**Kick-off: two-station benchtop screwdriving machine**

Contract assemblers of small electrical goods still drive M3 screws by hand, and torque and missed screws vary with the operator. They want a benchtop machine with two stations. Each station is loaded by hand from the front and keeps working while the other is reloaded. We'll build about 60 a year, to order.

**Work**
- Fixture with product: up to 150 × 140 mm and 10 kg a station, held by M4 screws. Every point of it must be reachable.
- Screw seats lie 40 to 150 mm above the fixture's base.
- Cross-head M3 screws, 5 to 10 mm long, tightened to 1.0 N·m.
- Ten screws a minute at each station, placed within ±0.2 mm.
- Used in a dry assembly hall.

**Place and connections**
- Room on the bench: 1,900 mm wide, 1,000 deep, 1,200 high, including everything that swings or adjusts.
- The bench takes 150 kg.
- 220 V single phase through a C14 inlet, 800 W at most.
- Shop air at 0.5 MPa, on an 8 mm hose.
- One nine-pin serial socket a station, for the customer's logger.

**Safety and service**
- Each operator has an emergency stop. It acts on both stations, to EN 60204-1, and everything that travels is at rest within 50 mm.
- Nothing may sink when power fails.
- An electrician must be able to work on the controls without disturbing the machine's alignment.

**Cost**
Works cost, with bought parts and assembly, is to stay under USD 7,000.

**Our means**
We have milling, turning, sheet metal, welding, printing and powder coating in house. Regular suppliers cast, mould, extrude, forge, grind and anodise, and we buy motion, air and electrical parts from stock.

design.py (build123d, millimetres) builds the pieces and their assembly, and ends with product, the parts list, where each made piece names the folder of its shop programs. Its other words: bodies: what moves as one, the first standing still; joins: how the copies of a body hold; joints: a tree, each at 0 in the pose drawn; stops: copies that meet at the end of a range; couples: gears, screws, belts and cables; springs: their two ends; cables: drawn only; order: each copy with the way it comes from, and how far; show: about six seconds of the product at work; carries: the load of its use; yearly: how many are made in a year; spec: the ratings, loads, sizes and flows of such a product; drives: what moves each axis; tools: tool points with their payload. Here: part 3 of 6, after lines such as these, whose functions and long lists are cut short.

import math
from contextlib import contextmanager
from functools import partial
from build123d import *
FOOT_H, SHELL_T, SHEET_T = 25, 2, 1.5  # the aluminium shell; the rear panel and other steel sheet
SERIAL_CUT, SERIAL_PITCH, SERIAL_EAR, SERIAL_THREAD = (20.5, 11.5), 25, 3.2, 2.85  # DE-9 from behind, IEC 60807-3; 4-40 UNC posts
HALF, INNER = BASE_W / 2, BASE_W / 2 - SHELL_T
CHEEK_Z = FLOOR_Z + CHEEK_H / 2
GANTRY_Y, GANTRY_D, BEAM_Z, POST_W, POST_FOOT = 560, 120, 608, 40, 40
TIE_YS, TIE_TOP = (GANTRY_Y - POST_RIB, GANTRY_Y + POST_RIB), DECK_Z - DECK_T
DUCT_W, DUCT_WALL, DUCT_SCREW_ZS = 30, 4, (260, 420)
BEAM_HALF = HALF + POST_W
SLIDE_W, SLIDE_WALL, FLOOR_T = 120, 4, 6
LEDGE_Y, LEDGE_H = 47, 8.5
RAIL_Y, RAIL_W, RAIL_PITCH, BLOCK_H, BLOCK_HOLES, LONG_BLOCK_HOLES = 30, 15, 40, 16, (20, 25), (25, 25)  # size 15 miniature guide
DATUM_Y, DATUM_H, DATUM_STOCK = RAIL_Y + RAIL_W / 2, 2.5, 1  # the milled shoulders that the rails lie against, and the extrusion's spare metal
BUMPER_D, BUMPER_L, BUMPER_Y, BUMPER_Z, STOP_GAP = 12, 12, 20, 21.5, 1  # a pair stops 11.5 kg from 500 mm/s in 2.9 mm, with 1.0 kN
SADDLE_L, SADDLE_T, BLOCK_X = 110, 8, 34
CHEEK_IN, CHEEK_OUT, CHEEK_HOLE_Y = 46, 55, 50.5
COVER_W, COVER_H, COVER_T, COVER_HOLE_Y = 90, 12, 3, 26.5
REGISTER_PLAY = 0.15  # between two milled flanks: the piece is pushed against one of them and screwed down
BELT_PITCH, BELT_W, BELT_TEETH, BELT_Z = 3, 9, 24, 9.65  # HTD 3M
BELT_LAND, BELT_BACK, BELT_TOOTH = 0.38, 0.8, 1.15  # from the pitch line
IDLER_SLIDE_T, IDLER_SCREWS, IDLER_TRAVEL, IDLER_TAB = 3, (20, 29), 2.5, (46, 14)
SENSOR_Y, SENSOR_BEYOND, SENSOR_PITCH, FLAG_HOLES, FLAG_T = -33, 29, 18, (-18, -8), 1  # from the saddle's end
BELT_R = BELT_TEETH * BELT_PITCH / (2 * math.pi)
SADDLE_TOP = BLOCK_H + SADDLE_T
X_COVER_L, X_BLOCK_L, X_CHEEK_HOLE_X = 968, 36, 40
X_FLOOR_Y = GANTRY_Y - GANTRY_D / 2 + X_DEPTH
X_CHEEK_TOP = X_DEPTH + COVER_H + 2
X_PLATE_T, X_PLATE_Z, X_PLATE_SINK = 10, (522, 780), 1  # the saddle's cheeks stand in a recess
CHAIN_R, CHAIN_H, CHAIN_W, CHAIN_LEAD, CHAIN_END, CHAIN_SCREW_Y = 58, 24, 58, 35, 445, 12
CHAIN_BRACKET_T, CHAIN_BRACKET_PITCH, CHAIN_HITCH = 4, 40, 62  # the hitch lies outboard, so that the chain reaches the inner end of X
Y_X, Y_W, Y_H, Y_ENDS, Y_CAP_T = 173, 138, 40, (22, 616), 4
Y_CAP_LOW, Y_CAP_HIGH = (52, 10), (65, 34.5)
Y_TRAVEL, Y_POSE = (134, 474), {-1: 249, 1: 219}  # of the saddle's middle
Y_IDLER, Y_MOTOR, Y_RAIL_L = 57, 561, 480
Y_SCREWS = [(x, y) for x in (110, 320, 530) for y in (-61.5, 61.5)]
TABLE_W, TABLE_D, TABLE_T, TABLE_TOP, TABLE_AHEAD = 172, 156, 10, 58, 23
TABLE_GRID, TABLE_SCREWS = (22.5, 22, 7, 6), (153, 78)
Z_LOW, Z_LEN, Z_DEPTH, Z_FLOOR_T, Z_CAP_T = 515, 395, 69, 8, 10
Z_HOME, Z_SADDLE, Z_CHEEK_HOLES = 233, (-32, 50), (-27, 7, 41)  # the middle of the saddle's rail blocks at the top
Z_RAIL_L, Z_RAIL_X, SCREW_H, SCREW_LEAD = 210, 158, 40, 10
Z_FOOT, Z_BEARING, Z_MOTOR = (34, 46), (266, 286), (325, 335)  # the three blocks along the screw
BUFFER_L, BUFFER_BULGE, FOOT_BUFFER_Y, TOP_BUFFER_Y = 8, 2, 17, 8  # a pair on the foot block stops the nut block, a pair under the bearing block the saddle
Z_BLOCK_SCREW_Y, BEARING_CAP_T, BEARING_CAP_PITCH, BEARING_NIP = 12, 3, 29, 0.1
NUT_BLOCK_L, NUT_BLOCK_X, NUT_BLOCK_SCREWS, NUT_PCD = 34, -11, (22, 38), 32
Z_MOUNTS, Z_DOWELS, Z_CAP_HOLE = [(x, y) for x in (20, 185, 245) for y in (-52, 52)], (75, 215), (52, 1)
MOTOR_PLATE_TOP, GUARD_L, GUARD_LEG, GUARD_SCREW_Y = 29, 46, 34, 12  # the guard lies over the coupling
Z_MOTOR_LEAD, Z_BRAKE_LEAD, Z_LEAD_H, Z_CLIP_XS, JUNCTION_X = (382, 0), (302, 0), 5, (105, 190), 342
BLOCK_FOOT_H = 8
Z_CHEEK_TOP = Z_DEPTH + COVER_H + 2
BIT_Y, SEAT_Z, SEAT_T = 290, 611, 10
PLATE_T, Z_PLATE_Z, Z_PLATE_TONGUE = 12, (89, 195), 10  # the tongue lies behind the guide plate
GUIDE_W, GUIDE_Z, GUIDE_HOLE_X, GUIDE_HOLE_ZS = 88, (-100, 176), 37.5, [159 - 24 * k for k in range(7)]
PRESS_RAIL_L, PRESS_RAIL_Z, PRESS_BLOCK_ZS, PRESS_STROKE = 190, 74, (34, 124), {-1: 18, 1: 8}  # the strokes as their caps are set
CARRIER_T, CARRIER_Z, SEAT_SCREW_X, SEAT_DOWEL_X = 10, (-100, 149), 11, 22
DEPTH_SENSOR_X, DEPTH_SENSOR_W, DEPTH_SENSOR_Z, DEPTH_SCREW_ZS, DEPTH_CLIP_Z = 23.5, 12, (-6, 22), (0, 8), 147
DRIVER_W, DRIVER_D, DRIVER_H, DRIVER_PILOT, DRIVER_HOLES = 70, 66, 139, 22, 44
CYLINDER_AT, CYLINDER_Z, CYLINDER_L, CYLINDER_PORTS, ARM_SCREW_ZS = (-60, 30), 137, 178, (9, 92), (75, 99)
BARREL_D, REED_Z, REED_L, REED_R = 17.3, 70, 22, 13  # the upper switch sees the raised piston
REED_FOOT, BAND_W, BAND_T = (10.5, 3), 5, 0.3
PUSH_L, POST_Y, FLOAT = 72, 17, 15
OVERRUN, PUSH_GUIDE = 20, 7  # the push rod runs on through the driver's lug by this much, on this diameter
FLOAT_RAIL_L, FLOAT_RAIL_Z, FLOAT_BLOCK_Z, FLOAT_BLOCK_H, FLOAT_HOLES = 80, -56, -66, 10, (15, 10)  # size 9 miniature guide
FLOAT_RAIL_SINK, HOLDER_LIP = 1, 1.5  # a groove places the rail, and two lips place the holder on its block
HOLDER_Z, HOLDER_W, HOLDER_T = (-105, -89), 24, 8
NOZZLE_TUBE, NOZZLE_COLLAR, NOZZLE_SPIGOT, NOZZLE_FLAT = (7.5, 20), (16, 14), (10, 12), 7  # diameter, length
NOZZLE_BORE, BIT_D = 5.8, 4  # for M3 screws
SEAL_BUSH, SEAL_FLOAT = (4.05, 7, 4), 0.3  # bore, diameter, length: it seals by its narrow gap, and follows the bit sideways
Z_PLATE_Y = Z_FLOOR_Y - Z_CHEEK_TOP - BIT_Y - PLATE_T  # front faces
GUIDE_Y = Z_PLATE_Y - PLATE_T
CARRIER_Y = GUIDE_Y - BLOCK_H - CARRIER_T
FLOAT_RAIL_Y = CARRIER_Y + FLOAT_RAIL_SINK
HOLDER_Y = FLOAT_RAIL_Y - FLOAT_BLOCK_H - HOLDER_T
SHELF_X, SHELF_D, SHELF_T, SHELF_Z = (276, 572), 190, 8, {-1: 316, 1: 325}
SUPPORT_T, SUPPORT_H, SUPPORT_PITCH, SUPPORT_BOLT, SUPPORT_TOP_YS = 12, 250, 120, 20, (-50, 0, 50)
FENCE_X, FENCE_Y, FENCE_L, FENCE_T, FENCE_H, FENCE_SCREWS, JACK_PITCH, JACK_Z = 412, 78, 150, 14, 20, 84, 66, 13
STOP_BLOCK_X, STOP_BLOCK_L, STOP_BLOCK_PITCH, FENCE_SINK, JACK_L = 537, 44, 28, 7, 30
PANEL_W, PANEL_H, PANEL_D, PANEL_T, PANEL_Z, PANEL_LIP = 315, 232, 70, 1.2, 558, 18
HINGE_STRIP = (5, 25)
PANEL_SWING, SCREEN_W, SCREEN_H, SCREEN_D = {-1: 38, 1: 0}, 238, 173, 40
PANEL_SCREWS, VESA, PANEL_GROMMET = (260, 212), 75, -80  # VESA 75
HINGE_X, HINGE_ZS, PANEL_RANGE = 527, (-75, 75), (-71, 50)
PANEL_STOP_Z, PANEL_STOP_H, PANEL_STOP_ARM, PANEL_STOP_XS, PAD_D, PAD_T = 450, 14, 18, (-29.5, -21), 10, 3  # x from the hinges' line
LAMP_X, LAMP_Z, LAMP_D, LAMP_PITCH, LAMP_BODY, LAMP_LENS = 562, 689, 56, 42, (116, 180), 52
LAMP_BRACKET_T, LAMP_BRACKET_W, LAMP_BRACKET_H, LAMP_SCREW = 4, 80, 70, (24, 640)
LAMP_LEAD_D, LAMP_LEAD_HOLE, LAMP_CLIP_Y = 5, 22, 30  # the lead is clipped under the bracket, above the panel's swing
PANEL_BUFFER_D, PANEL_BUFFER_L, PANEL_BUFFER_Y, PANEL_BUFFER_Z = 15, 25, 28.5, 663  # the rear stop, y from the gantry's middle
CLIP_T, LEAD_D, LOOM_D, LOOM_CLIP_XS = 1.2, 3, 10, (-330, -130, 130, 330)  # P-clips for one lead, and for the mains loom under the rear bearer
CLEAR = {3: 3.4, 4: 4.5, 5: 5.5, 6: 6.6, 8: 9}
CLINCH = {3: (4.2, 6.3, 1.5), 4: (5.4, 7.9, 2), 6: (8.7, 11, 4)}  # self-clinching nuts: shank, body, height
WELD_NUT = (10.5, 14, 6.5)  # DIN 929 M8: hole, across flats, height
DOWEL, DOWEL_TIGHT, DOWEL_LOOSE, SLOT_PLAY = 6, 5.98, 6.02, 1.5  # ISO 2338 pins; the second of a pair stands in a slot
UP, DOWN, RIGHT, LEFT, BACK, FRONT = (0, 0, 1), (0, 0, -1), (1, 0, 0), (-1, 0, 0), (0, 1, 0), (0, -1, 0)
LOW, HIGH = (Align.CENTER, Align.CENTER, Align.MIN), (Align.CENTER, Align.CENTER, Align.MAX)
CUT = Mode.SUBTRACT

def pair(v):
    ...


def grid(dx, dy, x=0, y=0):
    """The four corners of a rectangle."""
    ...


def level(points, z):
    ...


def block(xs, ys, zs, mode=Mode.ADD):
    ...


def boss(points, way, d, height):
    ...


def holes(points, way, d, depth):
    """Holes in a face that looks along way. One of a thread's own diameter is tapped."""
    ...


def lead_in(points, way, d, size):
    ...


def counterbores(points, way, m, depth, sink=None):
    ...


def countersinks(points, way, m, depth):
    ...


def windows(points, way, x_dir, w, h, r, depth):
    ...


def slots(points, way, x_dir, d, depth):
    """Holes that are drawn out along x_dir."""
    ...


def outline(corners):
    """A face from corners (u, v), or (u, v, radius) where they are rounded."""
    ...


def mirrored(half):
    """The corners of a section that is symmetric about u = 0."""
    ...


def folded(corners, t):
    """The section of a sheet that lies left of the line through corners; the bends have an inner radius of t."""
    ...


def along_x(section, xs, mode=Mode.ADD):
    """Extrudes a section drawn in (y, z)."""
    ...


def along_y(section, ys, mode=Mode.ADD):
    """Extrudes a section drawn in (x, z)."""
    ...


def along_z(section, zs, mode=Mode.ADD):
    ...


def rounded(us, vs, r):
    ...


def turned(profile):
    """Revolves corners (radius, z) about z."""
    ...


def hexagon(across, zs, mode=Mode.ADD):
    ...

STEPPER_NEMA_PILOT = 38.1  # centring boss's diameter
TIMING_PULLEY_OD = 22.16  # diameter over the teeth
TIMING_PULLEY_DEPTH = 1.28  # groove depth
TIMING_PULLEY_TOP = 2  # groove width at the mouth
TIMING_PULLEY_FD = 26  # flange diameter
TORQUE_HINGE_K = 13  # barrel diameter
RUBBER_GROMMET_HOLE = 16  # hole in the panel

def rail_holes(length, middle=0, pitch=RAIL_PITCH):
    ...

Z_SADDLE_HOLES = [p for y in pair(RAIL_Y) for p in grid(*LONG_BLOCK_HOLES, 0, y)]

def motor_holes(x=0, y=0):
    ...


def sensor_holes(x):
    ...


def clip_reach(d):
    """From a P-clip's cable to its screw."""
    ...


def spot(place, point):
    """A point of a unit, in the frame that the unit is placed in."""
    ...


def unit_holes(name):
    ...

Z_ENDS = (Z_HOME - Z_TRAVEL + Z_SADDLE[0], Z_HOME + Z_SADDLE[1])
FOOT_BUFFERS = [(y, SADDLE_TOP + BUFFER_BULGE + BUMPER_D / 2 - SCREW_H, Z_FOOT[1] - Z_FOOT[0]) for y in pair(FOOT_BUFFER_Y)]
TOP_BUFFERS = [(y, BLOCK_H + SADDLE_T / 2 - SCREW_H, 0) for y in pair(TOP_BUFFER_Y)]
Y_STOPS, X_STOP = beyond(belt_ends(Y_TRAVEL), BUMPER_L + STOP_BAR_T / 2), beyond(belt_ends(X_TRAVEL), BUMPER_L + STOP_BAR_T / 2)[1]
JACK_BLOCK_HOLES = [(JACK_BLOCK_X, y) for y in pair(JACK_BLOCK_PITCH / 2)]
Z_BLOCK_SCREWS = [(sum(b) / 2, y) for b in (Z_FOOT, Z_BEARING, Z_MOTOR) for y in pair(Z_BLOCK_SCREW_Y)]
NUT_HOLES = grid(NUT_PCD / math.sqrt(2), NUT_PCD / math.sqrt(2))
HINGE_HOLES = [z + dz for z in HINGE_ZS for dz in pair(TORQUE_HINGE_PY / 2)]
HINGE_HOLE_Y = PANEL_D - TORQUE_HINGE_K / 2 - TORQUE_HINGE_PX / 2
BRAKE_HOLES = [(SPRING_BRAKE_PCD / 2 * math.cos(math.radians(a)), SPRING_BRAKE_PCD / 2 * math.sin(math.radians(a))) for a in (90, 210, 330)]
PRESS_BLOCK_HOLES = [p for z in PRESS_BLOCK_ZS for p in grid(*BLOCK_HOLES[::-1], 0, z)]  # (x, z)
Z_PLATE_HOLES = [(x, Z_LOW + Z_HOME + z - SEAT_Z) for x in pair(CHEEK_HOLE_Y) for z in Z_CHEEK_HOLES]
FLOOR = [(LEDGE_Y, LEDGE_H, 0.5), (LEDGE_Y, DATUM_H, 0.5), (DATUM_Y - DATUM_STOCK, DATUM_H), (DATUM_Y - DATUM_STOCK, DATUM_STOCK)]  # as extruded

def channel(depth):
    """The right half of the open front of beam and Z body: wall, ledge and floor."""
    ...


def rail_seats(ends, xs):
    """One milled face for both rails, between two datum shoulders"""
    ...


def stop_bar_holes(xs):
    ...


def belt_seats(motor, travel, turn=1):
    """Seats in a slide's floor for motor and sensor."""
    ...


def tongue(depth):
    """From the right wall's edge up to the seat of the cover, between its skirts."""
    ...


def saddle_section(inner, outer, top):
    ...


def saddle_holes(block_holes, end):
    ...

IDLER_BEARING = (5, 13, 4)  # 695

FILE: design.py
def make_home_flag():
    with BuildPart() as flag:
        along_z(rounded((FLAG_HOLES[0] - 5, SENSOR_BEYOND + 3), pair(4), 1), (0, FLAG_T))
        holes([(x, 0, FLAG_T) for x in FLAG_HOLES], UP, CLEAR[3], FLAG_T)
    return flag.part


# ================================================================ Y slides
def y_bed_section():
    w, wall = Y_W / 2, BLOCK_H - 1.5
    return outline(mirrored([(w, -FLOOR_T, 0.5), (w, wall, 0.5), (w - 3, wall, 0.5), (w - 3, 0, 0.5), (LEDGE_Y + 10, 0, 0.5),
                             (LEDGE_Y + 10, LEDGE_H, 0.5), *FLOOR]))


def make_y_bed():
    with BuildPart() as bed:
        along_x(y_bed_section(), Y_ENDS)
        rail_seats(Y_ENDS, rail_holes(Y_RAIL_L, sum(Y_TRAVEL) / 2))
        belt_seats(Y_MOTOR, Y_TRAVEL)
        holes([(Y_IDLER + x, 0, 0) for x in IDLER_SCREWS], UP, 4, FLOOR_T)
        holes([(Y_IDLER + x, y, 0) for x, y in JACK_BLOCK_HOLES], UP, 3, FLOOR_T)
        holes(level(stop_bar_holes(Y_STOPS), DATUM_H), UP, 4, DATUM_H + FLOOR_T)
        holes(level(Y_SCREWS, 0), UP, 4.8, FLOOR_T)  # wide, so that the dowels alone place it
        holes([(TIE_YS[0], 0, 0)], UP, DOWEL_LOOSE, FLOOR_T)
        slots([(TIE_YS[1], 0, 0)], UP, RIGHT, DOWEL_LOOSE, FLOOR_T)
        for x, way in zip(Y_ENDS, (LEFT, RIGHT)):
            holes([(x, y, Y_CAP_LOW[1] - FLOOR_T) for y in pair(Y_CAP_LOW[0])], way, 4, 12)
    return bed.part


def y_cover_section():
    w, top, skirt = Y_W / 2, Y_H - FLOOR_T, SADDLE_TOP + 1
    return outline(mirrored([(w, top, 1.5), (w, skirt, 0.5), (w - 8, skirt, 1), (w - 8, top - 2.5, 2)]))


def make_y_cover():
    with BuildPart() as cover:
        along_x(y_cover_section(), Y_ENDS)
        for x, way in zip(Y_ENDS, (LEFT, RIGHT)):
            holes([(x, y, Y_CAP_HIGH[1] - FLOOR_T) for y in pair(Y_CAP_HIGH[0])], way, 3, 10)
    return cover.part


def make_y_cap():
    w = Y_W / 2
    with BuildPart() as cap:
        along_z(outline(mirrored([(w, 0, 0.5), (w, Y_H, 1.5)])), (0, Y_CAP_T))
        holes([(x, Y_CAP_LOW[1], Y_CAP_T) for x in pair(Y_CAP_LOW[0])], UP, CLEAR[4], Y_CAP_T)
        countersinks([(x, Y_CAP_HIGH[1], Y_CAP_T) for x in pair(Y_CAP_HIGH[0])], UP, 3, Y_CAP_T)
    return cap.part


def make_table():
    with BuildPart() as table:
        along_z(rounded(pair(TABLE_W / 2), pair(TABLE_D / 2), 2), (-TABLE_T, 0))
        with GridLocations(*TABLE_GRID):  # M4, for the jig
            Hole(2)
        counterbores(level(grid(*TABLE_SCREWS, 0, TABLE_AHEAD), 0), UP, 5, TABLE_T)
    return table.part


# ================================================================ Z slides
def make_x_plate():
    """Joins the Z body to the X saddle."""
    top = X_PLATE_Z[1] - Z_LOW
    with BuildPart() as plate:
        block((X_PLATE_Z[0] - Z_LOW, top), pair(SLIDE_W / 2), (-X_PLATE_T, 0))
        block([BEAM_Z - Z_LOW + x for x in pair(CHEEK_OUT + REGISTER_PLAY / 2)], pair(SLIDE_W / 2), (-X_PLATE_T, X_PLATE_SINK - X_PLATE_T), CUT)
        counterbores(level(grid(2 * CHEEK_HOLE_Y, 2 * X_CHEEK_HOLE_X, BEAM_Z - Z_LOW), 0), UP, 4, X_PLATE_T)
        counterbores(level(Z_MOUNTS, -X_PLATE_T), DOWN, 5, X_PLATE_T)
        holes([(x, 0, 0) for x in Z_DOWELS], UP, DOWEL_TIGHT, X_PLATE_T)
        holes([(top, y, -X_PLATE_T / 2) for y in pair(CHAIN_BRACKET_PITCH / 2)], RIGHT, 4, 12)
    return plate.part


CHAIN_BRACKET_Y = GANTRY_Y - (X_FLOOR_Y - X_CHEEK_TOP - X_PLATE_T / 2)


def make_chain_bracket():
    """Turned over for the left head"""
    front, w, inner, outer = -CHAIN_BRACKET_Y - X_PLATE_T / 2 + 0.2, CHAIN_W / 2 + 2, CHAIN_HITCH - 22, CHAIN_HITCH + 12
    with BuildPart() as bracket:
        along_z(outline([(-28, front, 3), (40, front, 3), (outer, -w, 3), (outer, w, 3), (inner, w, 3), (inner, -w - 6, 6), (-28, front + 14, 3)]), (0, CHAIN_BRACKET_T))
        holes([(x, -CHAIN_BRACKET_Y, CHAIN_BRACKET_T) for x in pair(CHAIN_BRACKET_PITCH / 2)], UP, CLEAR[4], CHAIN_BRACKET_T)
        holes([(CHAIN_HITCH, y, CHAIN_BRACKET_T) for y in pair(CHAIN_SCREW_Y)], UP, 4, CHAIN_BRACKET_T)
    return bracket.part


def z_body_section():
    return outline(mirrored([(SLIDE_W / 2, -Z_FLOOR_T, 1.5), *channel(Z_DEPTH)]))


def make_z_body():
    sensor = Z_ENDS[1] + SENSOR_BEYOND
    with BuildPart() as body:
        along_x(z_body_section(), (0, Z_LEN))
        rail_seats((0, Z_LEN), rail_holes(Z_RAIL_L, Z_RAIL_X))
        holes(level(sensor_holes(sensor), 0), UP, 3, Z_FLOOR_T)
        holes([(sensor, SENSOR_Y, 0)], UP, 6.5, Z_FLOOR_T)
        holes(level([Z_MOTOR_LEAD, Z_BRAKE_LEAD], 0), UP, 9, Z_FLOOR_T)  # the three lead holes open under the head junction
        holes([(x, clip_reach(LEAD_D), 0) for x in Z_CLIP_XS], UP, 4, Z_FLOOR_T)
        holes([(Z_DOWELS[0], 0, 0)], UP, DOWEL_LOOSE, Z_FLOOR_T)
        slots([(Z_DOWELS[1], 0, 0)], UP, RIGHT, DOWEL_LOOSE, Z_FLOOR_T)
        counterbores(level(Z_BLOCK_SCREWS, -Z_FLOOR_T), DOWN, 4, Z_FLOOR_T)
        holes(level(Z_MOUNTS, -Z_FLOOR_T), DOWN, 5, 12)
        holes([(JUNCTION_X, y, -Z_FLOOR_T) for y, _ in unit_holes("Head junction")], DOWN, 4, 8)
        for x, way in ((0, LEFT), (Z_LEN, RIGHT)):
            holes([(x, y, Z_CAP_HOLE[1]) for y in pair(Z_CAP_HOLE[0])], way, 4, 13)
    return body.part


def make_z_cap():
    """y runs from the Z body's floor to the cover; z = 0 lies on the body's end."""
    with BuildPart() as cap:
        along_z(outline(mirrored([(SLIDE_W / 2, -Z_FLOOR_T, 1.5), (SLIDE_W / 2, Z_DEPTH, 1), *tongue(Z_DEPTH)])), (0, Z_CAP_T))
        counterbores([(x, Z_CAP_HOLE[1], Z_CAP_T) for x in pair(Z_CAP_HOLE[0])], UP, 4, Z_CAP_T)
        holes([(x, Z_DEPTH + COVER_H - COVER_T, Z_CAP_T / 2) for x in pair(COVER_HOLE_Y)], BACK, 4, 10)
    return cap.part


def make_z_saddle():
    with BuildPart() as saddle:
        along_x(saddle_section(CHEEK_IN, CHEEK_OUT, Z_CHEEK_TOP), Z_SADDLE)
        along_z(rounded((Z_BEARING[0] - BUFFER_L - STOP_GAP - Z_HOME, Z_SADDLE[1] + 30), pair(28), 11), (BLOCK_H, SADDLE_TOP), CUT)  # clears the bearing block and meets its buffers
        saddle_holes(Z_SADDLE_HOLES, Z_SADDLE[1])
        holes(level(grid(*NUT_BLOCK_SCREWS, NUT_BLOCK_X), SADDLE_TOP), UP, 4, SADDLE_T)
        holes([(x, y, Z_CHEEK_TOP) for x in Z_CHEEK_HOLES for y in pair(CHEEK_HOLE_Y)], UP, 4, 13)
    return saddle.part


# The blocks along the ball screw have z on its axis, from their lower face
def screw_block(width, above, ends):
    """Its foot stands between the rails' datum shoulders; all three are pushed against the same one, which puts them in line."""
    t, foot, top = ends[1] - ends[0], DATUM_Y - REGISTER_PLAY / 2, BLOCK_FOOT_H - SCREW_H
    along_z(outline(mirrored([(foot, -SCREW_H, 0.5), (foot, top, 1), (width / 2, top, 6.5), (width / 2, above, 3)])), (0, t))
    holes([(x, -SCREW_H, t / 2) for x in pair(Z_BLOCK_SCREW_Y)], FRONT, 4, 12)
    return t


def make_z_foot_block():
    """Takes the floating 608 bearing; the brake's disc works on its lower face."""
    with BuildPart() as foot:
        t = screw_block(58, 28, Z_FOOT)
        holes([(0, 0, t)], UP, 16, t)
        holes([(0, 0, t)], UP, 22.02, 8)
        lead_in([(0, 0, t)], UP, 22.02, 0.5)
        holes([(y, x, t) for x, y in BRAKE_HOLES], UP, 3, t)
        holes(FOOT_BUFFERS, UP, 4, 8)
        holes([(0, Z_LEAD_H - SCREW_H, t)], UP, 6.5, t)  # for the brake's lead
    return foot.part


def make_z_bearing_block():
    """Takes two 7000 angular contact bearings; they stand proud, so that the cap clamps them."""
    with BuildPart() as housing:
        t = screw_block(40, 20, Z_BEARING)
        holes([(0, 0, t)], UP, 21, t)
        holes([(0, 0, t)], UP, 26.01, 16)
        holes([(0, Z_LEAD_H - SCREW_H, t)], UP, 6.5, t)  # for the brake's lead
        block(pair(DATUM_Y), (-SCREW_H, 20), (t - BEARING_NIP, t), CUT)
        lead_in([(0, 0, t - BEARING_NIP)], UP, 26.01, 0.5)
        holes(level(grid(BEARING_CAP_PITCH, BEARING_CAP_PITCH), t), UP, 3, 10)
        holes(TOP_BUFFERS, DOWN, 4, 8)
    return housing.part


def make_bearing_cap():
    with BuildPart() as cap:
        along_z(rounded(pair(20), pair(20), 3), (0, BEARING_CAP_T))
        holes([(0, 0, BEARING_CAP_T)], UP, 21, BEARING_CAP_T)
        holes(level(grid(BEARING_CAP_PITCH, BEARING_CAP_PITCH), BEARING_CAP_T), UP, CLEAR[3], BEARING_CAP_T)
    return cap.part


def make_z_motor_plate():
    with BuildPart() as plate:
        t = screw_block(2 * MOTOR_PLATE_TOP, MOTOR_PLATE_TOP, Z_MOTOR)
        holes([(0, 0, t)], UP, STEPPER_NEMA_PILOT + 0.1, t)
        lead_in([(0, 0, t)], UP, STEPPER_NEMA_PILOT + 0.1, 0.5)
        holes(level(motor_holes(), t), UP, 5, t)
        holes([(x, MOTOR_PLATE_TOP, t / 2) for x in pair(GUARD_SCREW_Y)], BACK, 3, 8)
    return plate.part


GUARD_SCREWS = [(x, MOTOR_PLATE_TOP + SHEET_T, (Z_MOTOR[0] - Z_MOTOR[1]) / 2) for x in pair(GUARD_SCREW_Y)]


def make_coupling_guard():
    """Lies on the motor plate's top, with z = 0 at that plate's upper face"""
    w, top, low = MOTOR_PLATE_TOP + SHEET_T + 0.5, MOTOR_PLATE_TOP + SHEET_T, MOTOR_PLATE_TOP - GUARD_LEG
    with BuildPart() as guard:
        along_z(folded([(w, low), (w, top), (-w, top), (-w, low)], SHEET_T), (-GUARD_L, 0))
        holes(GUARD_SCREWS, BACK, CLEAR[3], SHEET_T)
    return guard.part


def make_nut_block():
    h = SCREW_H - SADDLE_TOP
    with BuildPart() as housing:
        block(pair(25), pair(h), (0, NUT_BLOCK_L))
        holes([(0, 0, NUT_BLOCK_L)], UP, 24.04, NUT_BLOCK_L)
        lead_in([(0, 0, NUT_BLOCK_L)], UP, 24.04, 0.5)
        holes(level(NUT_HOLES, NUT_BLOCK_L), UP, 4, 13)
        counterbores([(y, h, NUT_BLOCK_L / 2 + x) for x, y in grid(*NUT_BLOCK_SCREWS)], BACK, 4, 2 * h)
    return housing.part

# ================================================================ Heads
def make_z_plate():
    (low, high), w, tongue_w = Z_PLATE_Z, SLIDE_W / 2, GUIDE_W / 2
    with BuildPart() as plate:
        along_y(outline(mirrored([(tongue_w, low - Z_PLATE_TONGUE, 2), (tongue_w, low, 6.5), (w, low), (w, high)])), (Z_PLATE_Y, Z_PLATE_Y + PLATE_T))
        counterbores([(x, Z_PLATE_Y, z) for x, z in Z_PLATE_HOLES], FRONT, 4, PLATE_T)
        holes([(x, Z_PLATE_Y, z) for x in pair(GUIDE_HOLE_X) for z in GUIDE_HOLE_ZS[:4]], FRONT, 5, PLATE_T)
    return plate.part


def make_guide_plate():
    """Its lower rows of holes raise the driver in steps, for tall work."""
    w = GUIDE_W / 2
    with BuildPart() as plate:
        along_y(outline(mirrored([(24, GUIDE_Z[0], 3), (w, -20, 5), (w, GUIDE_Z[1], 2)])), (GUIDE_Y, GUIDE_Y + PLATE_T))
        counterbores([(x, GUIDE_Y, z) for x in pair(GUIDE_HOLE_X) for z in GUIDE_HOLE_ZS], FRONT, 5, PLATE_T)
        holes([(0, GUIDE_Y, z) for z in rail_holes(PRESS_RAIL_L, PRESS_RAIL_Z)], FRONT, 3, PLATE_T)
        holes([(-w, GUIDE_Y + PLATE_T / 2, z) for z in ARM_SCREW_ZS], LEFT, 4, 13)
        holes([(DEPTH_SENSOR_X, GUIDE_Y, z) for z in DEPTH_SCREW_ZS], FRONT, 3, PLATE_T)
        holes([(DEPTH_SENSOR_X + clip_reach(LEAD_D), GUIDE_Y, DEPTH_CLIP_Z)], FRONT, 4, PLATE_T)
    return plate.part


def make_cylinder_arm():
    x, y = CYLINDER_AT
    outer, rear, under = x - 14, GUIDE_Y + PLATE_T - 0.5, CYLINDER_Z - 10
    with BuildPart() as arm:
        along_x(outline([(y - 14, under), (GUIDE_Y, under, 7), (GUIDE_Y, ARM_SCREW_ZS[0] - 8, 2), (rear, ARM_SCREW_ZS[0] - 8, 2),
                         (rear, CYLINDER_Z), (y - 14, CYLINDER_Z)]), (outer, -GUIDE_W / 2))
        holes([(x, y, CYLINDER_Z)], UP, 16, 10)  # M16 x 1.5, ISO 6432 nose
        holes([(outer, GUIDE_Y + PLATE_T / 2, z) for z in ARM_SCREW_ZS], LEFT, CLEAR[4], -GUIDE_W / 2 - outer)
    return arm.part


def make_carrier():
    """Slides on the guide plate, and carries driver and nozzle."""
    with BuildPart() as carrier:
        along_y(outline(mirrored([(14, CARRIER_Z[0], 3), (14, -30, 8), (30, -14, 3), (30, CARRIER_Z[1], 3)])), (CARRIER_Y, CARRIER_Y + CARRIER_T))
        counterbores([(x, CARRIER_Y, z) for x, z in PRESS_BLOCK_HOLES], FRONT, 3, CARRIER_T)
        counterbores([(x, CARRIER_Y + CARRIER_T, -SEAT_T / 2) for x in pair(SEAT_SCREW_X)], BACK, 4, CARRIER_T)
        holes([(SEAT_DOWEL_X, CARRIER_Y, -SEAT_T / 2)], FRONT, DOWEL_LOOSE, CARRIER_T)
        slots([(-SEAT_DOWEL_X, CARRIER_Y, -SEAT_T / 2)], FRONT, RIGHT, DOWEL_LOOSE, CARRIER_T)
        along_y(rounded(pair((GUIDES[SMALL_GUIDE][0] + REGISTER_PLAY) / 2), (CARRIER_Z[0] - 4, FLOAT_RAIL_Z + FLOAT_RAIL_L / 2 + 4), 3.5), (CARRIER_Y, FLOAT_RAIL_Y), CUT)
        holes([(0, FLOAT_RAIL_Y, z) for z in rail_holes(FLOAT_RAIL_L, FLOAT_RAIL_Z, 20)], FRONT, 3, CARRIER_T)
    return carrier.part


def make_driver_seat():
    """Carries the driver; the push rod works on its lug."""
    w, (x, y) = DRIVER_W / 2 - 2, CYLINDER_AT
    with BuildPart() as seat:
        along_z(outline([(-w, -30, 3), (w, -30, 3), (w, CARRIER_Y), (x - 12, CARRIER_Y, 3), (x - 12, y - 12, 3), (-w, y - 12, 7)]), (-SEAT_T, 0))
        holes([(0, 0, 0)], UP, DRIVER_PILOT + 0.05, SEAT_T)
        lead_in([(0, 0, 0)], UP, DRIVER_PILOT + 0.05, 0.5)
        holes([(x, y, 0)], UP, PUSH_GUIDE + 0.4, SEAT_T)
        holes([(0, POST_Y, 0)], UP, 4, SEAT_T)
        counterbores(level(grid(DRIVER_HOLES, DRIVER_HOLES), -SEAT_T), DOWN, 4, SEAT_T)
        holes([(sx, CARRIER_Y, -SEAT_T / 2) for sx in pair(SEAT_SCREW_X)], BACK, 4, 13)
        holes([(sx, CARRIER_Y, -SEAT_T / 2) for sx in pair(SEAT_DOWEL_X)], BACK, DOWEL_TIGHT, 9)
    return seat.part


RELIEF = {4: (3, 1.1), 6: (4.6, 1.5)}  # diameter, width


def stud_end(d, m, length):
    """From the shoulder outward: relief, thread and chamfer, as (radius, distance)."""
    root, width = RELIEF[m]
    return [(d / 2, 0), (root / 2, 0), (root / 2, width), (m / 2, width), (m / 2, length - 0.5), (m / 2 - 0.5, length)]


def make_stud(d, length, m, ends, step=None):
    """Bright rod from z = 0 to length, with a thread beyond each shoulder; step is the diameter and length of a thinner lower part."""
    lower = [(r, -z) for r, z in stud_end(step[0] if step else d, m, ends[0])[::-1]] + ([(step[0] / 2, step[1]), (d / 2, step[1])] if step else [])
    with BuildPart() as stud:
        turned([(0, -ends[0]), *lower, *[(r, length + z) for r, z in stud_end(d, m, ends[1])], (0, length + ends[1])])
    return stud.part


PUSH_ROD, PUSH_STEP = (9, PUSH_L + SEAT_T, 6, (10, 10)), (PUSH_GUIDE, SEAT_T + OVERRUN)
SPRING_POST = (5, -SEAT_T - HOLDER_Z[0], 4, (7, 8))


def make_push_rod():
    return make_stud(*PUSH_ROD, PUSH_STEP)


def make_spring_post():
    return make_stud(*SPRING_POST)


# 1.0 N/mm from 16 N, and 0.27 N/mm from 5 N: with the driver's 19 N of weight, 30 to 50 N bear on the screw
PRESS_SPRING = {"wire": 1.2, "outer": 12, "active_coils": 16, "free_length": 88, "fitted_length": PUSH_L}
FLOAT_SPRING = {"wire": 0.7, "outer": 7.2, "active_coils": 32, "free_length": 97, "fitted_length": -SEAT_T - HOLDER_Z[1]}


def make_spring(sizes):
    with BuildPart() as spring:
        Cylinder(sizes["outer"] / 2, sizes["fitted_length"], align=LOW)
        Hole(sizes["outer"] / 2 - sizes["wire"])
    return spring.part


def make_press_spring():
    return make_spring(PRESS_SPRING)


def make_float_spring():
    return make_spring(FLOAT_SPRING)


def make_nozzle_holder():
    """Its upper end meets the driver seat after FLOAT."""
    (low, high), w, rear, top = HOLDER_Z, HOLDER_W / 2, HOLDER_Y + HOLDER_T, -SEAT_T - FLOAT
    with BuildPart() as holder:
        along_x(outline([(-12, low), (rear + HOLDER_LIP, low), (rear + HOLDER_LIP, top), (HOLDER_Y, top), (HOLDER_Y, high, 4.5), (-12, high)]), pair(w))
        block(pair(GUIDES[SMALL_GUIDE][4] / 2 + 0.04), (rear, rear + HOLDER_LIP), (low, top), CUT)
        holes([(0, 0, low)], DOWN, BIT_D + 0.8, high - low)
        holes([(0, 0, low)], DOWN, NOZZLE_SPIGOT[0], NOZZLE_SPIGOT[1])
        lead_in([(0, 0, low)], DOWN, NOZZLE_SPIGOT[0], 0.4)
        holes([(0, POST_Y, low)], DOWN, 5.2, high - low)
        holes([(w, 0, low + NOZZLE_SPIGOT[1] / 2)], RIGHT, 4, w)
        counterbores([(x, HOLDER_Y, z) for x, z in grid(*FLOAT_HOLES, 0, FLOAT_BLOCK_Z)], FRONT, 3, HOLDER_T, 2.5)
    return holder.part


NOZZLE_TIP = -NOZZLE_TUBE[1] - NOZZLE_COLLAR[1]
NOZZLE_PORT_Z = -NOZZLE_COLLAR[1] / 2
NOZZLE_ROOM, NOZZLE_THROAT = NOZZLE_COLLAR[1] + NOZZLE_TUBE[1] - 3, BIT_D + 2 * SEAL_FLOAT  # depth of the vacuum room; the bore above it
NOZZLE_SEAL = (SEAL_BUSH[1] + 2 * SEAL_FLOAT, SEAL_BUSH[2] + 0.2)  # the vacuum draws the bush down on this seat's floor
NOZZLE = [(NOZZLE_TUBE[0] / 2 - 0.3, NOZZLE_TIP), (NOZZLE_TUBE[0] / 2, NOZZLE_TIP + 0.3), (NOZZLE_TUBE[0] / 2, -NOZZLE_COLLAR[1]),
          (NOZZLE_COLLAR[0] / 2, -NOZZLE_COLLAR[1]), (NOZZLE_COLLAR[0] / 2, 0), (NOZZLE_SPIGOT[0] / 2 - 0.02, 0),
          (NOZZLE_SPIGOT[0] / 2 - 0.02, NOZZLE_SPIGOT[1] - 0.4), (NOZZLE_SPIGOT[0] / 2 - 0.42, NOZZLE_SPIGOT[1])]


def make_nozzle():
    """z = 0 is the shoulder under the holder; the vacuum port looks along +x."""
    top = NOZZLE_SPIGOT[1]
    with BuildPart() as nozzle:
        turned([(0, NOZZLE_TIP), *NOZZLE, (0, top)])
        holes([(0, 0, top)], UP, NOZZLE_THROAT, top - NOZZLE_TIP)
        holes([(0, 0, top)], UP, *NOZZLE_SEAL)
        holes([(0, 0, NOZZLE_TIP)], DOWN, NOZZLE_BORE, NOZZLE_ROOM)
        block((NOZZLE_FLAT, 10), pair(10), (-NOZZLE_COLLAR[1], 0), CUT)
        holes([(NOZZLE_FLAT, 0, NOZZLE_PORT_Z)], RIGHT, 5, NOZZLE_FLAT)
    return nozzle.part


# ================================================================ Shelves, panels, lamps
SUPPORT_X = HALF + SUPPORT_T / 2


def make_shelf():
    """x counts from the machine's middle."""
    with BuildPart() as shelf:
        along_z(rounded(SHELF_X, pair(SHELF_D / 2), 2), (-SHELF_T, 0))
        countersinks([(SUPPORT_X, y, 0) for y in SUPPORT_TOP_YS], UP, 6, SHELF_T)
        holes(level(grid(FENCE_SCREWS, 2 * FENCE_Y, FENCE_X) + [(STOP_BLOCK_X, y) for y in pair(STOP_BLOCK_PITCH / 2)], 0), UP, 4, SHELF_T)
    return shelf.part


def make_shelf_support():
    """Its slots set the presenter's height; z = 0 is its upper edge."""
    slot_z = CHEEK_Z - (sum(SHELF_Z.values()) / 2 - SHELF_T)
    with BuildPart() as support:
        block(pair(SUPPORT_T / 2), pair(SHELF_D / 2 - 2), (-SUPPORT_H, 0))
        holes([(0, y, 0) for y in SUPPORT_TOP_YS], UP, 6, 17)
        windows([(SUPPORT_T / 2, y, slot_z) for y in pair(SUPPORT_PITCH / 2)], RIGHT, BACK, CLEAR[6], 2 * SUPPORT_BOLT + 36, 4, SUPPORT_T)
        windows([(SUPPORT_T / 2, 0, -165)], RIGHT, BACK, 80, 130, 12, SUPPORT_T)
    return support.part


def make_fence():
    """Two wing screws set and hold the presenter; its short legs point along -y."""
    w, t = FENCE_L / 2, FENCE_T / 2
    with BuildPart() as fence:
        along_z(outline(mirrored([(w, t, 1), (w, -t - 8, 1), (w - 7, -t - 8, 1), (w - 7, -t, 4.5)])), (0, FENCE_H))
        counterbores([(x, 0, FENCE_H) for x in pair(FENCE_SCREWS / 2)], UP, 4, FENCE_H, FENCE_SINK)
        holes([(x, t, JACK_Z) for x in pair(JACK_PITCH / 2)], BACK, 4, FENCE_T)
    return fence.part


def make_stop_block():
    with BuildPart() as stop:
        block(pair(STOP_BLOCK_L / 2), pair(FENCE_T / 2), (0, FENCE_H))
        counterbores([(x, 0, FENCE_H) for x in pair(STOP_BLOCK_PITCH / 2)], UP, 4, FENCE_H, FENCE_SINK)
        holes([(0, FENCE_T / 2, JACK_Z)], BACK, 4, FENCE_T)
    return stop.part


def make_panel_housing():
    """A folded box, its front on y = 0 and its hinged side on x = 0."""
    t, w, h, d = PANEL_T, PANEL_W, PANEL_H / 2, PANEL_D
    relief, gap = 3 * t, t + 0.2  # at the corners
    with BuildPart() as top_and_bottom:
        along_x(folded([(d, h - PANEL_LIP), (d, h), (0, h), (0, -h), (d, -h), (d, PANEL_LIP - h)], t), (gap, w - gap))
        for x in (0, w):
            block((x - relief, x + relief), (0, relief), pair(h), CUT)
        block((0, t + HINGE_STRIP[0] + 1), (d - relief, d), pair(h), CUT)  # lets the hinge strip in
    with BuildPart() as housing:
        along_z(folded([(0, d), (0, 0), (w, 0), (w, d)], t), pair(h - gap))
        for z in pair(h):
            block((0, w), (0, relief), (z - relief, z + relief), CUT)
        add(top_and_bottom.part)
        windows([(w / 2, 0, 0)], FRONT, RIGHT, SCREEN_W + 1, SCREEN_H + 1, 6.5, t)
        holes([(0, HINGE_HOLE_Y, z) for z in HINGE_HOLES], LEFT, CLEAR[5], t)
        holes([(x, d, z) for x, z in grid(*PANEL_SCREWS, w / 2)], BACK, CLINCH[3][0], t)
    return housing.part


def make_hinge_strip():
    """Welded into the housing's corner from top to bottom, it takes the hinges' screws"""
    t, w = HINGE_STRIP
    with BuildPart() as strip:
        block(pair(PANEL_H / 2 - PANEL_T - 0.1), pair(w / 2), (0, t))
        holes([(x, 0, t) for x in HINGE_HOLES], UP, 5, t)
    return strip.part


def make_panel_back():
    """Carries the touch panel"""
    with BuildPart() as back:
        along_z(rounded(pair(PANEL_W / 2), pair(PANEL_H / 2 - 2), 2), (0, SHEET_T))
        holes(level(grid(*PANEL_SCREWS), SHEET_T), UP, CLEAR[3], SHEET_T)
        holes(level(grid(VESA, VESA), SHEET_T), UP, CLEAR[4], SHEET_T)
        holes([(PANEL_GROMMET, 0, SHEET_T)], UP, RUBBER_GROMMET_HOLE, SHEET_T)
    return back.part


PANEL_STOP_FACE = Rot(0, 0, -PANEL_RANGE[1]) * Pos(TORQUE_HINGE_K / 2 - PAD_T, -PANEL_STOP_ARM)  # about the hinges' line; its x looks at the housing
PANEL_STOP_ENDS = [spot(PANEL_STOP_FACE, (0, y, 0))[:2] for y in pair(PAD_D / 2 + 0.5)]
PANEL_STOP_SCREWS = [(x, PANEL_STOP_ENDS[0][1], 0) for x in PANEL_STOP_XS]
PANEL_STOP_T = TORQUE_HINGE_K / 2 - PANEL_STOP_ENDS[0][1]


def make_panel_stop():
    """On the duct, under the lower hinge: its pad meets the housing over the hinge strip, 13 degrees before the screen would meet the presenter"""
    (front, side), rear, inner = PANEL_STOP_ENDS, TORQUE_HINGE_K / 2, PANEL_STOP_XS[0] - 6
    with BuildPart() as stop:
        along_z(outline([(inner, rear), (inner, front[1], 1), front, side, (side[0], rear)]), pair(PANEL_STOP_H / 2))
        counterbores(PANEL_STOP_SCREWS, FRONT, 3, PANEL_STOP_T, PANEL_STOP_T - 5)
    return stop.part


def make_lamp_bracket():
    """The origin lies under the lamp. It serves both sides, so the holes for clip and buffer come in pairs."""
    t, wall = LAMP_BRACKET_T, BEAM_HALF + DUCT_W - LAMP_X
    with BuildPart() as bracket:
        along_y(folded([(40, 0), (wall, 0), (wall, -LAMP_BRACKET_H)], t), pair(LAMP_BRACKET_W / 2))
        holes(level(grid(LAMP_PITCH, LAMP_PITCH), 0), UP, 4, t)
        holes([(0, 0, 0)], UP, LAMP_LEAD_HOLE, t)
        holes([(clip_reach(LAMP_LEAD_D), y, 0) for y in pair(LAMP_CLIP_Y)], UP, 4, t)
        holes([(wall, y, PANEL_BUFFER_Z - LAMP_Z) for y in pair(PANEL_BUFFER_Y)], LEFT, CLEAR[4], t)
        holes([(wall, y, LAMP_SCREW[1] - LAMP_Z) for y in pair(LAMP_SCREW[0])], LEFT, CLEAR[5], t)
    return bracket.part


# ================================================================ Standard parts
CAP_HEAD = {3: (5.5, 2.5), 4: (7, 3), 5: (8.5, 4), 6: (10, 5), 8: (13, 6)}  # diameter, key
BUTTON_HEAD = {3: (5.7, 1.65, 2), 4: (7.6, 2.2, 2.5), 5: (9.5, 2.75, 3)}  # diameter, height, key
SUNK_KEY = {3: 2, 4: 2.5, 5: 3, 6: 4}
NUT = {3: (5.5, 2.4), 4: (7, 3.2), 6: (10, 5.2)}  # across flats, height
LUG_T, LUG_L, LOCK_WASHER_T, COUPLING_NUT_L = 0.8, 17, 0.5, 18
WASHER, KEEPER = (6.4, 12, 1.6), (4.3, 16, 1.2)  # M6, M4


def shank(m, length, top=0):
    return [(0, -length), (m / 2 - 0.12 * m, -length), (m / 2, 0.12 * m - length), (m / 2, top)]


def make_cap_screw(m, length):
    d, key = CAP_HEAD[m]
    with BuildPart() as screw:
        turned([*shank(m, length), (d / 2, 0), (d / 2, 0.9 * m), (d / 2 - 0.1 * m, m), (0, m)])
        hexagon(key, (0.45 * m, m), CUT)
    return screw.part


def make_button_screw(m, length):
    d, h, key = BUTTON_HEAD[m]
    with BuildPart() as screw:
        turned([*shank(m, length), (d / 2, 0), (d / 2, 0.15 * h), (0.42 * d, 0.55 * h), (0.25 * d, h), (0, h)])
        hexagon(key, (0.35 * h, h), CUT)
    return screw.part


def make_countersunk_screw(m, length):
    with BuildPart() as screw:
        turned([*shank(m, length, -0.62 * m), (1.12 * m, 0), (0, 0)])
        hexagon(SUNK_KEY[m], (-0.44 * m, 0), CUT)
    return screw.part


def make_set_screw(m, length):
    with BuildPart() as screw:
        turned([*shank(m, length), (0, 0)])
        hexagon(m / 2, (-m / 2, 0), CUT)
    return screw.part


WING_SPAN, WING_H, WING_T, WING_R, WING_BOSS = 20, 10.5, 2.3, 3.3, (8, 7, 4.6)  # DIN 316 M4; the boss: diameter at its seat, at its top, and height


def make_wing_screw():
    seat, top, high = WING_BOSS
    with BuildSketch() as wing:
        with Locations((WING_SPAN / 2 - WING_R, WING_H - WING_R)):
            Circle(WING_R)
        with Locations((top / 4, high / 2)):
            Rectangle(top / 4, high - 1)
        make_hull()
    with BuildPart() as screw:
        turned([*shank(4, JACK_L), (seat / 2, 0), (top / 2, high), (0, high)])
        for half in (wing.sketch, Rot(0, 180, 0) * wing.sketch):
            along_y(half, pair(WING_T / 2))
    return screw.part


def make_nut(m, height=None, collar=0):
    across, usual = NUT[m]
    with BuildPart() as nut:
        hexagon(across, (0, height or usual))
        if collar:
            boss([(0, 0, usual)], UP, 0.94 * across, collar)
        Hole(m / 2)
    return nut.part


def make_ring(bore, d, height):
    with BuildPart() as ring:
        Cylinder(d / 2, height, align=LOW)
        Hole(bore / 2)
    return ring.part


def make_outer_ring(bore, d, height):
    """With its balls and seals."""
    with BuildPart() as ring:
        seal = d / 2 - 0.2 * (d - bore) / 2 - 0.6
        turned([(bore / 2, 0.3), (seal, 0.3), (seal, 0), (d / 2, 0), (d / 2, height), (seal, height), (seal, height - 0.3), (bore / 2, height - 0.3)])
    return ring.part


def make_dowel(length):
    with BuildPart() as dowel:
        Cylinder(DOWEL / 2, length, align=LOW)
        chamfer(dowel.edges().filter_by(GeomType.CIRCLE), 0.6)
    return dowel.part


def make_clinch_nut(m):
    neck, d, height = CLINCH[m]
    with BuildPart() as nut:
        turned([(m / 2, -0.9), (neck / 2, -0.9), (neck / 2, 0), (d / 2, 0), (d / 2, height), (m / 2, height)])
    return nut.part


def make_weld_nut():
    hole, across, height = WELD_NUT
    with BuildPart() as nut:
        hexagon(across, (0, height))
        boss([(0, 0, 0)], DOWN, hole - 0.1, 0.8)
        Hole(4)
    return nut.part


def make_e_clip():
    with BuildPart() as clip:
        Cylinder(4.5, 0.7, align=LOW)
        Hole(2)
        block((0, 5), pair(1.67), (0, 0.7), CUT)
    return clip.part


def make_earth_lug():
    """The wire goes in from +x."""
    with BuildPart() as lug:
        Cylinder(4, LUG_T, align=LOW)
        block((0, 10), pair(2), (0, LUG_T))
        boss([(9, 0, 2)], RIGHT, 4, LUG_L - 9)
        Hole(2.15)
    return lug.part


def make_p_clip(d):
    """Drawn closed: the cable runs along y, and the screw stands at +x."""
    r, reach = d / 2 + CLIP_T, clip_reach(d)
    with BuildPart() as clip:
        boss([(0, -5, r)], BACK, 2 * r, 10)
        along_z(outline([(0, -5), (reach + 5, -5, 4), (reach + 5, 5, 4), (0, 5)]), (0, 2 * CLIP_T))
        holes([(0, 5, r)], BACK, d, 10)
        holes([(reach, 0, 2 * CLIP_T)], UP, 4.4, 2 * CLIP_T)
    return clip.part


BUNDLE_D = 17.6


def make_cable_tie():
    """Drawn closed round the bundle, which runs along z."""
    r = BUNDLE_D / 2
    with BuildPart() as tie:
        Cylinder(r + 1, 2.5)
        block((r, r + 4.6), pair(2.5), pair(2.35))
        Hole(r)
    return tie.part


def make_edge_guard():
    """It lies on an edge that runs along y, and hangs down the side that looks along +x."""
    with BuildPart() as guard:
        along_y(outline([(-DUCT_WALL, 0), (0, 0), (0, -8), (1.5, -8), (1.5, 3, 3), (-DUCT_WALL, 3)]), pair(CHAIN_W / 2))
    return guard.part


def make_pad():
    with BuildPart() as pad:
        Cone(0.42 * PAD_D, PAD_D / 2, PAD_T, align=HIGH)
    return pad.part


def make_jack_post():
    with BuildPart() as post:
        hexagon(5, (0, 4.5))
        boss([(0, 0, 0)], DOWN, SERIAL_THREAD, 5)
        holes([(0, 0, 4.5)], UP, SERIAL_THREAD, 3.5)
    return post.part


def make_key():
    """DIN 6885 A, lying along z."""
    with BuildPart() as key:
        with BuildSketch(Plane.YZ):
            SlotOverall(8, 2, rotation=90)
        extrude(amount=2)
    return key.part


def make_buffer():
    with BuildPart() as buffer:
        turned([*shank(4, 5), (BUMPER_D / 2, 0), (BUMPER_D / 2, BUFFER_L, 1), (0, BUFFER_L)])
    return buffer.part


def make_bumper():
    with BuildPart() as bumper:
        turned([*shank(4, 5), (BUMPER_D / 2, 0), (BUMPER_D / 2, BUMPER_L, 1), (0, BUMPER_L)])
    return bumper.part


def make_panel_buffer():
    """Meets the panel's back over the housing's upper lip; its stud passes through the lamp bracket into the duct"""
    with BuildPart() as buffer:
        turned([*shank(4, 10), (PANEL_BUFFER_D / 2, 0), (PANEL_BUFFER_D / 2, PANEL_BUFFER_L, 1), (0, PANEL_BUFFER_L)])
    return buffer.part


def make_nose_nut():
    with BuildPart() as nut:
        hexagon(22, (0, 5))
        Hole(8)
    return nut.part


def make_gland():
    """Drawn shut on its 5 mm cable."""
    with BuildPart() as gland:
        turned([(3.6, -8), (6, -8), (6, 5.5), (8.4, 5.5), (8.4, 16), (6, 22), (2.55, 22), (2.55, 12), (3.6, 12)])
        hexagon(15, (0, 3.5))
        holes([(0, 0, 12)], UP, 7.2, 20)
    return gland.part


# ================================================================ Bought motion parts
# Miniature guides: rail width, rail height, hole pitch, counterbore depth; block width, height, length, steel length, holes along and across, thread depth
GUIDES = {"15, standard": (RAIL_W, 10, RAIL_PITCH, 4.5, 32, BLOCK_H, 42.1, 26.7, *BLOCK_HOLES, 4), "15, long": (RAIL_W, 10, RAIL_PITCH, 4.5, 32, BLOCK_H, 58.8, 43.4, *LONG_BLOCK_HOLES, 4),
          "9, standard": (9, 6.5, 20, 3.5, 20, FLOAT_BLOCK_H, 28.9, 18.9, *FLOAT_HOLES[::-1], 3)}
GUIDE, LONG_GUIDE, SMALL_GUIDE = GUIDES


def rail_section(size, play=0):
    w, h = GUIDES[size][0] / 2 + play, GUIDES[size][1]
    n = w - 0.08 * GUIDES[size][0]
    return outline(mirrored([(w, -play), (w, 0.45 * h), (n, 0.58 * h), (n, 0.68 * h), (w, 0.8 * h), (w, h + play)]))


def make_rail(size, length):
    _, h, pitch, sink, *_ = GUIDES[size]
    with BuildPart() as rail:
        along_x(rail_section(size), pair(length / 2))
        seats = [(x, 0, h) for x in rail_holes(length, 0, pitch)]
        holes(seats, UP, 3.5, h)
        holes(seats, UP, 6, sink)
    return rail.part


def make_guide_block(size):
    *_, w, h, length, steel, along, across, deep = GUIDES[size]
    gap = 2 if size == SMALL_GUIDE else 4
    with BuildPart() as carriage:
        block(pair(steel / 2), pair(w / 2), (gap, h))
        block(pair(length / 2), pair(w / 2 - 0.5), (gap, h - 0.6))  # end caps with wipers
        along_x(rail_section(size, 0.1), pair(length), CUT)
        holes(level(grid(along, across), h), UP, 3, deep)
    return carriage.part


def make_belt(centres):
    """Endless, round the idler at the origin and the motor's pulley."""
    def point(s, h):
        run, turn = centres, math.pi * BELT_R
        if s < run:
            return s, BELT_R + h
        if s < run + turn:
            a = (s - run) / BELT_R
            return centres + (BELT_R + h) * math.sin(a), (BELT_R + h) * math.cos(a)
        x, y = point(s - run - turn, h)
        return centres - x, -y
    tooth = [(-0.95, 0), (-0.45, BELT_TOOTH), (0.45, BELT_TOOTH), (0.95, 0)]
    teeth = round(2 * centres / BELT_PITCH) + BELT_TEETH
    inside = Wire.make_polygon([point((k + 0.5) * BELT_PITCH + u, -BELT_LAND - h) for k in range(teeth) for u, h in tooth])
    with BuildSketch() as back:
        with Locations((centres / 2, 0)):
            SlotCenterToCenter(centres, 2 * (BELT_R + BELT_BACK))
    with BuildPart() as belt:
        extrude(Pos(0, 0, -BELT_W / 2) * Face(back.face().outer_wire(), [inside]), amount=BELT_W, dir=UP, clean=False)
    return belt.part


def make_idler():
    face = BELT_W / 2 + 0.5
    with BuildPart() as idler:
        with BuildSketch(Plane.XY.offset(-face)):
            Circle(TIMING_PULLEY_OD / 2)
            with PolarLocations(TIMING_PULLEY_OD / 2, BELT_TEETH):
                RectangleRounded(2 * TIMING_PULLEY_DEPTH, TIMING_PULLEY_TOP, 0.5, mode=CUT)
        extrude(amount=2 * face)
        boss([(0, 0, face), (0, 0, -face - 0.8)], UP, TIMING_PULLEY_FD, 0.8)
        Hole(IDLER_BEARING[1] / 2 - 0.006)  # N7 seat
    return idler.part


def make_home_sensor():
    """The flag passes between its two arms."""
    with BuildPart() as sensor:
        block(pair(SENSOR_PITCH / 2 + 3), (-4, 11), (0, 3.5))
        block(pair(3.5), (5.5, 11), (0, SADDLE_TOP + 6))
        block(pair(3.5), (-4, 11), (SADDLE_TOP - 6, SADDLE_TOP - 2))
        block(pair(3.5), (-4, 11), (SADDLE_TOP + 3, SADDLE_TOP + 6))
        holes([(x, 0, 3.5) for x in pair(SENSOR_PITCH / 2)], UP, 3.2, 3.5)
    return sensor.part


def make_depth_sensor():
    """Its face looks along -x at the lower press block, whose steel covers it once the driver has sunk by 4."""
    w, (low, high) = DEPTH_SENSOR_W / 2, DEPTH_SENSOR_Z
    with BuildPart() as sensor:
        along_y(rounded(pair(w), DEPTH_SENSOR_Z, 1), (-DEPTH_SENSOR_W, 0))
        holes([(-w, -w, high - w)], LEFT, 9, 0.3)
        holes([(0, 0, z) for z in DEPTH_SCREW_ZS], BACK, 3.2, DEPTH_SENSOR_W)
    return sensor.part


def make_switch_band():
    """Round the barrel, and over the switch's foot."""
    r, (x, y) = BARREL_D / 2, REED_FOOT
    leave = math.atan2(y, x) + math.acos(r / math.hypot(x, y))
    with BuildSketch() as inside:
        Circle(r)
        add(outline([(r * math.cos(leave), -r * math.sin(leave)), (x, -y), (x, y), (r * math.cos(leave), r * math.sin(leave))]))
    with BuildPart() as band:
        along_z(offset(inside.sketch, BAND_T), pair(BAND_W / 2))
        along_z(inside.sketch, pair(BAND_W / 2), CUT)
    return band.part


def make_reed_switch():
    """Its band passes through a slot behind its foot; its lead leaves upward."""
    r, (x, y), slot = BARREL_D / 2, REED_FOOT, BAND_W / 2 + 0.1
    with BuildPart() as switch:
        along_z(rounded((r + BAND_T + 0.2, REED_R + 3.5), pair(3.5), 1), pair(REED_L / 2))
        block((r, x + BAND_T + 0.2), pair(3.5), pair(slot), CUT)
        block((r, x), pair(y), pair(slot + 1))
        boss([(REED_R + 3.5, 0, 6)], RIGHT, 3, 0.8)  # its lamp
    return switch.part


SCREW_THREAD, SCREW_SHOULDER = Z_BEARING[1] - 16 - Z_FOOT[1], Z_BEARING[1] - 16
KEY_Z, COUPLING_X, COUPLING_L, COUPLING_HUB = -SCREW_THREAD - 17, 297, 25, 8  # each shaft ends with its hub
SCREW_TOP = COUPLING_X + COUPLING_HUB - SCREW_SHOULDER


def make_ball_screw():
    """z = 0 is the shoulder for the fixed bearings."""
    low = -SCREW_THREAD
    with BuildPart() as screw:
        turned([(0, low - 25), (3.5, low - 25), (4, low - 24.5), (4, low - 7), (4.004, low - 7), (4.004, low), (6, low), (6, 0), (5, 0), (5, 26), (4, 26), (4, SCREW_TOP - 0.5), (3.5, SCREW_TOP), (0, SCREW_TOP)])
        windows([(4, 0, KEY_Z)], RIGHT, UP, 8, 2, 1, 1.2)
        block(pair(4), (3.5, 4), (SCREW_TOP - 7, SCREW_TOP), CUT)  # flat for the coupling
    return screw.part


def make_ball_nut():
    with BuildPart() as nut:
        Cylinder(20, 10, align=LOW)
        Box(40, 30, 10, align=LOW, mode=Mode.INTERSECT)
        Cylinder(12, 30, align=HIGH)
        Hole(6.1)
        holes(level(NUT_HOLES, 10), UP, CLEAR[4], 10)
    return nut.part


def make_lock_nut():
    with BuildPart() as nut:
        boss([(0, 0, 0)], UP, 14.5, 3.5)
        hexagon(16, (3.5, 8))
        Hole(5)
    return nut.part


def make_coupling():
    with BuildPart() as coupling:
        Cylinder(10, COUPLING_L, align=LOW)
        Hole(4)
        holes([(0, 0, COUPLING_L - COUPLING_HUB)], UP, 9, COUPLING_L - 2 * COUPLING_HUB)  # relieved between the hubs
        for k, z in enumerate((9.5, 11.5, 13.5, 15.5)):  # the cuts that let it flex
            block(pair(10), (-10, 2) if k % 2 else (-2, 10), (z - 0.25, z + 0.25), CUT)
        holes([(0, 10, z) for z in (4.5, COUPLING_L - 4.5)], BACK, 4, 7)
    return coupling.part


def make_cylinder():
    """Air cylinder with a through rod; z = 0 is the shoulder of its nose."""
    with BuildPart() as cylinder:
        rear, r = CYLINDER_PORTS[1], BARREL_D / 2
        turned([(3.05, -17), (8, -17), (8, 0), (10, 0), (10, 20), (r, 20), (r, rear - 8), (10, rear - 8), (10, rear + 8), (r, rear + 8), (r, CYLINDER_L), (3.05, CYLINDER_L)])
        block((-11, -9.2), pair(10), (0, 20), CUT)
        block(pair(10), (-11, -9.2), (rear - 8, rear + 8), CUT)
        holes([(-9.2, 0, CYLINDER_PORTS[0])], LEFT, 5, 5)
        holes([(0, -9.2, rear)], FRONT, 5, 5)
    return cylinder.part


ROD_ENDS, STROKE_CAP_L = (PUSH_L + 11 - CYLINDER_Z, CYLINDER_L + 68), 33


def make_cylinder_rod():
    with BuildPart() as rod:
        boss([(0, 0, ROD_ENDS[0])], UP, 6, ROD_ENDS[1] - ROD_ENDS[0])
    return rod.part


def make_stroke_cap():
    """Screwed along the tail rod, it sets the stroke."""
    with BuildPart() as cap:
        turned([(3, 0), (8, 0), (9, 1), (9, 31), (7, STROKE_CAP_L), (3, STROKE_CAP_L)])
    return cap.part


def elbow_sizes(tube):
    """Height of the tube's axis over the seat, and from the thread's axis to the mouth."""
    return 7 + tube, 15 + tube


def make_elbow(tube):
    """The M5 thread points to -z, and the tube comes in from +x."""
    height, reach = elbow_sizes(tube)
    with BuildPart() as elbow:
        boss([(0, 0, -4)], UP, 5, 4)
        hexagon(8, (0, 4))
        boss([(0, 0, 4)], UP, tube + 3, height - 4)
        boss([(-tube / 2 - 2, 0, height)], RIGHT, tube + 6, reach + tube / 2 - 0.5)
        boss([(0, 0, height)], RIGHT, tube + 4, reach)
        holes([(reach, 0, height)], RIGHT, tube, 15)
        holes([(reach, 0, height)], RIGHT, 2.5, reach + 1)
        holes([(0, 0, -4)], DOWN, 2.5, height + 4)
    return elbow.part


DRIVER_CAPS, CHUCK_L, BIT_ENDS, DRIVER_PLUG = (12, 4), 47, (-134, -24), 66  # the bit ends 5 inside the nozzle


def make_driver_case():
    with BuildPart() as case:
        along_z(rounded(pair(DRIVER_W / 2), pair(DRIVER_D / 2), 3), (DRIVER_CAPS[0], DRIVER_H - DRIVER_CAPS[1]))
    return case.part


def make_driver_ends():
    """Gear flange below; lid, plug and boot above."""
    with BuildPart() as ends:
        for zs in ((0, DRIVER_CAPS[0]), (DRIVER_H - DRIVER_CAPS[1], DRIVER_H)):
            along_z(rounded(pair(DRIVER_W / 2), pair(DRIVER_D / 2), 3), zs)
        boss([(0, 0, 0)], DOWN, DRIVER_PILOT, 6)
        holes([(0, 0, -6)], DOWN, 10.1, 16)
        holes(level(grid(DRIVER_HOLES, DRIVER_HOLES), 0), DOWN, 4, 9)
        turned([(0, DRIVER_H + 16), (9, DRIVER_H + 16), (9, DRIVER_H + 46), (6, DRIVER_H + DRIVER_PLUG), (0, DRIVER_H + DRIVER_PLUG)])
    return ends.part


def make_driver_socket():
    with BuildPart() as socket:
        hexagon(20, (DRIVER_H, DRIVER_H + 4))
        boss([(0, 0, DRIVER_H + 4)], UP, 19, 12)
    return socket.part


def make_driver_spindle():
    with BuildPart() as spindle:
        turned([(0, 9.9), (5, 9.9), (5, -14), (7, -14), (7, -28), (8.5, -28), (8.5, 2 - CHUCK_L), (6.5, -CHUCK_L), (BIT_D / 2, -CHUCK_L), (BIT_D / 2, BIT_ENDS[1]), (0, BIT_ENDS[1])])
    return spindle.part


def make_bit():
    tip = BIT_ENDS[0]
    with BuildPart() as bit:
        turned([(0, tip), (0.5, tip), (BIT_D / 2, tip + 3), (BIT_D / 2, BIT_ENDS[1]), (0, BIT_ENDS[1])])
        for x in (-1, 1):
            for y in (-1, 1):
                block((0.35 * x, 3 * x), (0.35 * y, 3 * y), (tip, tip + 5), CUT)  # the cross
    return bit.part


CHAIN_PITCH = 2 * CHAIN_R * math.sin(math.pi / 8)
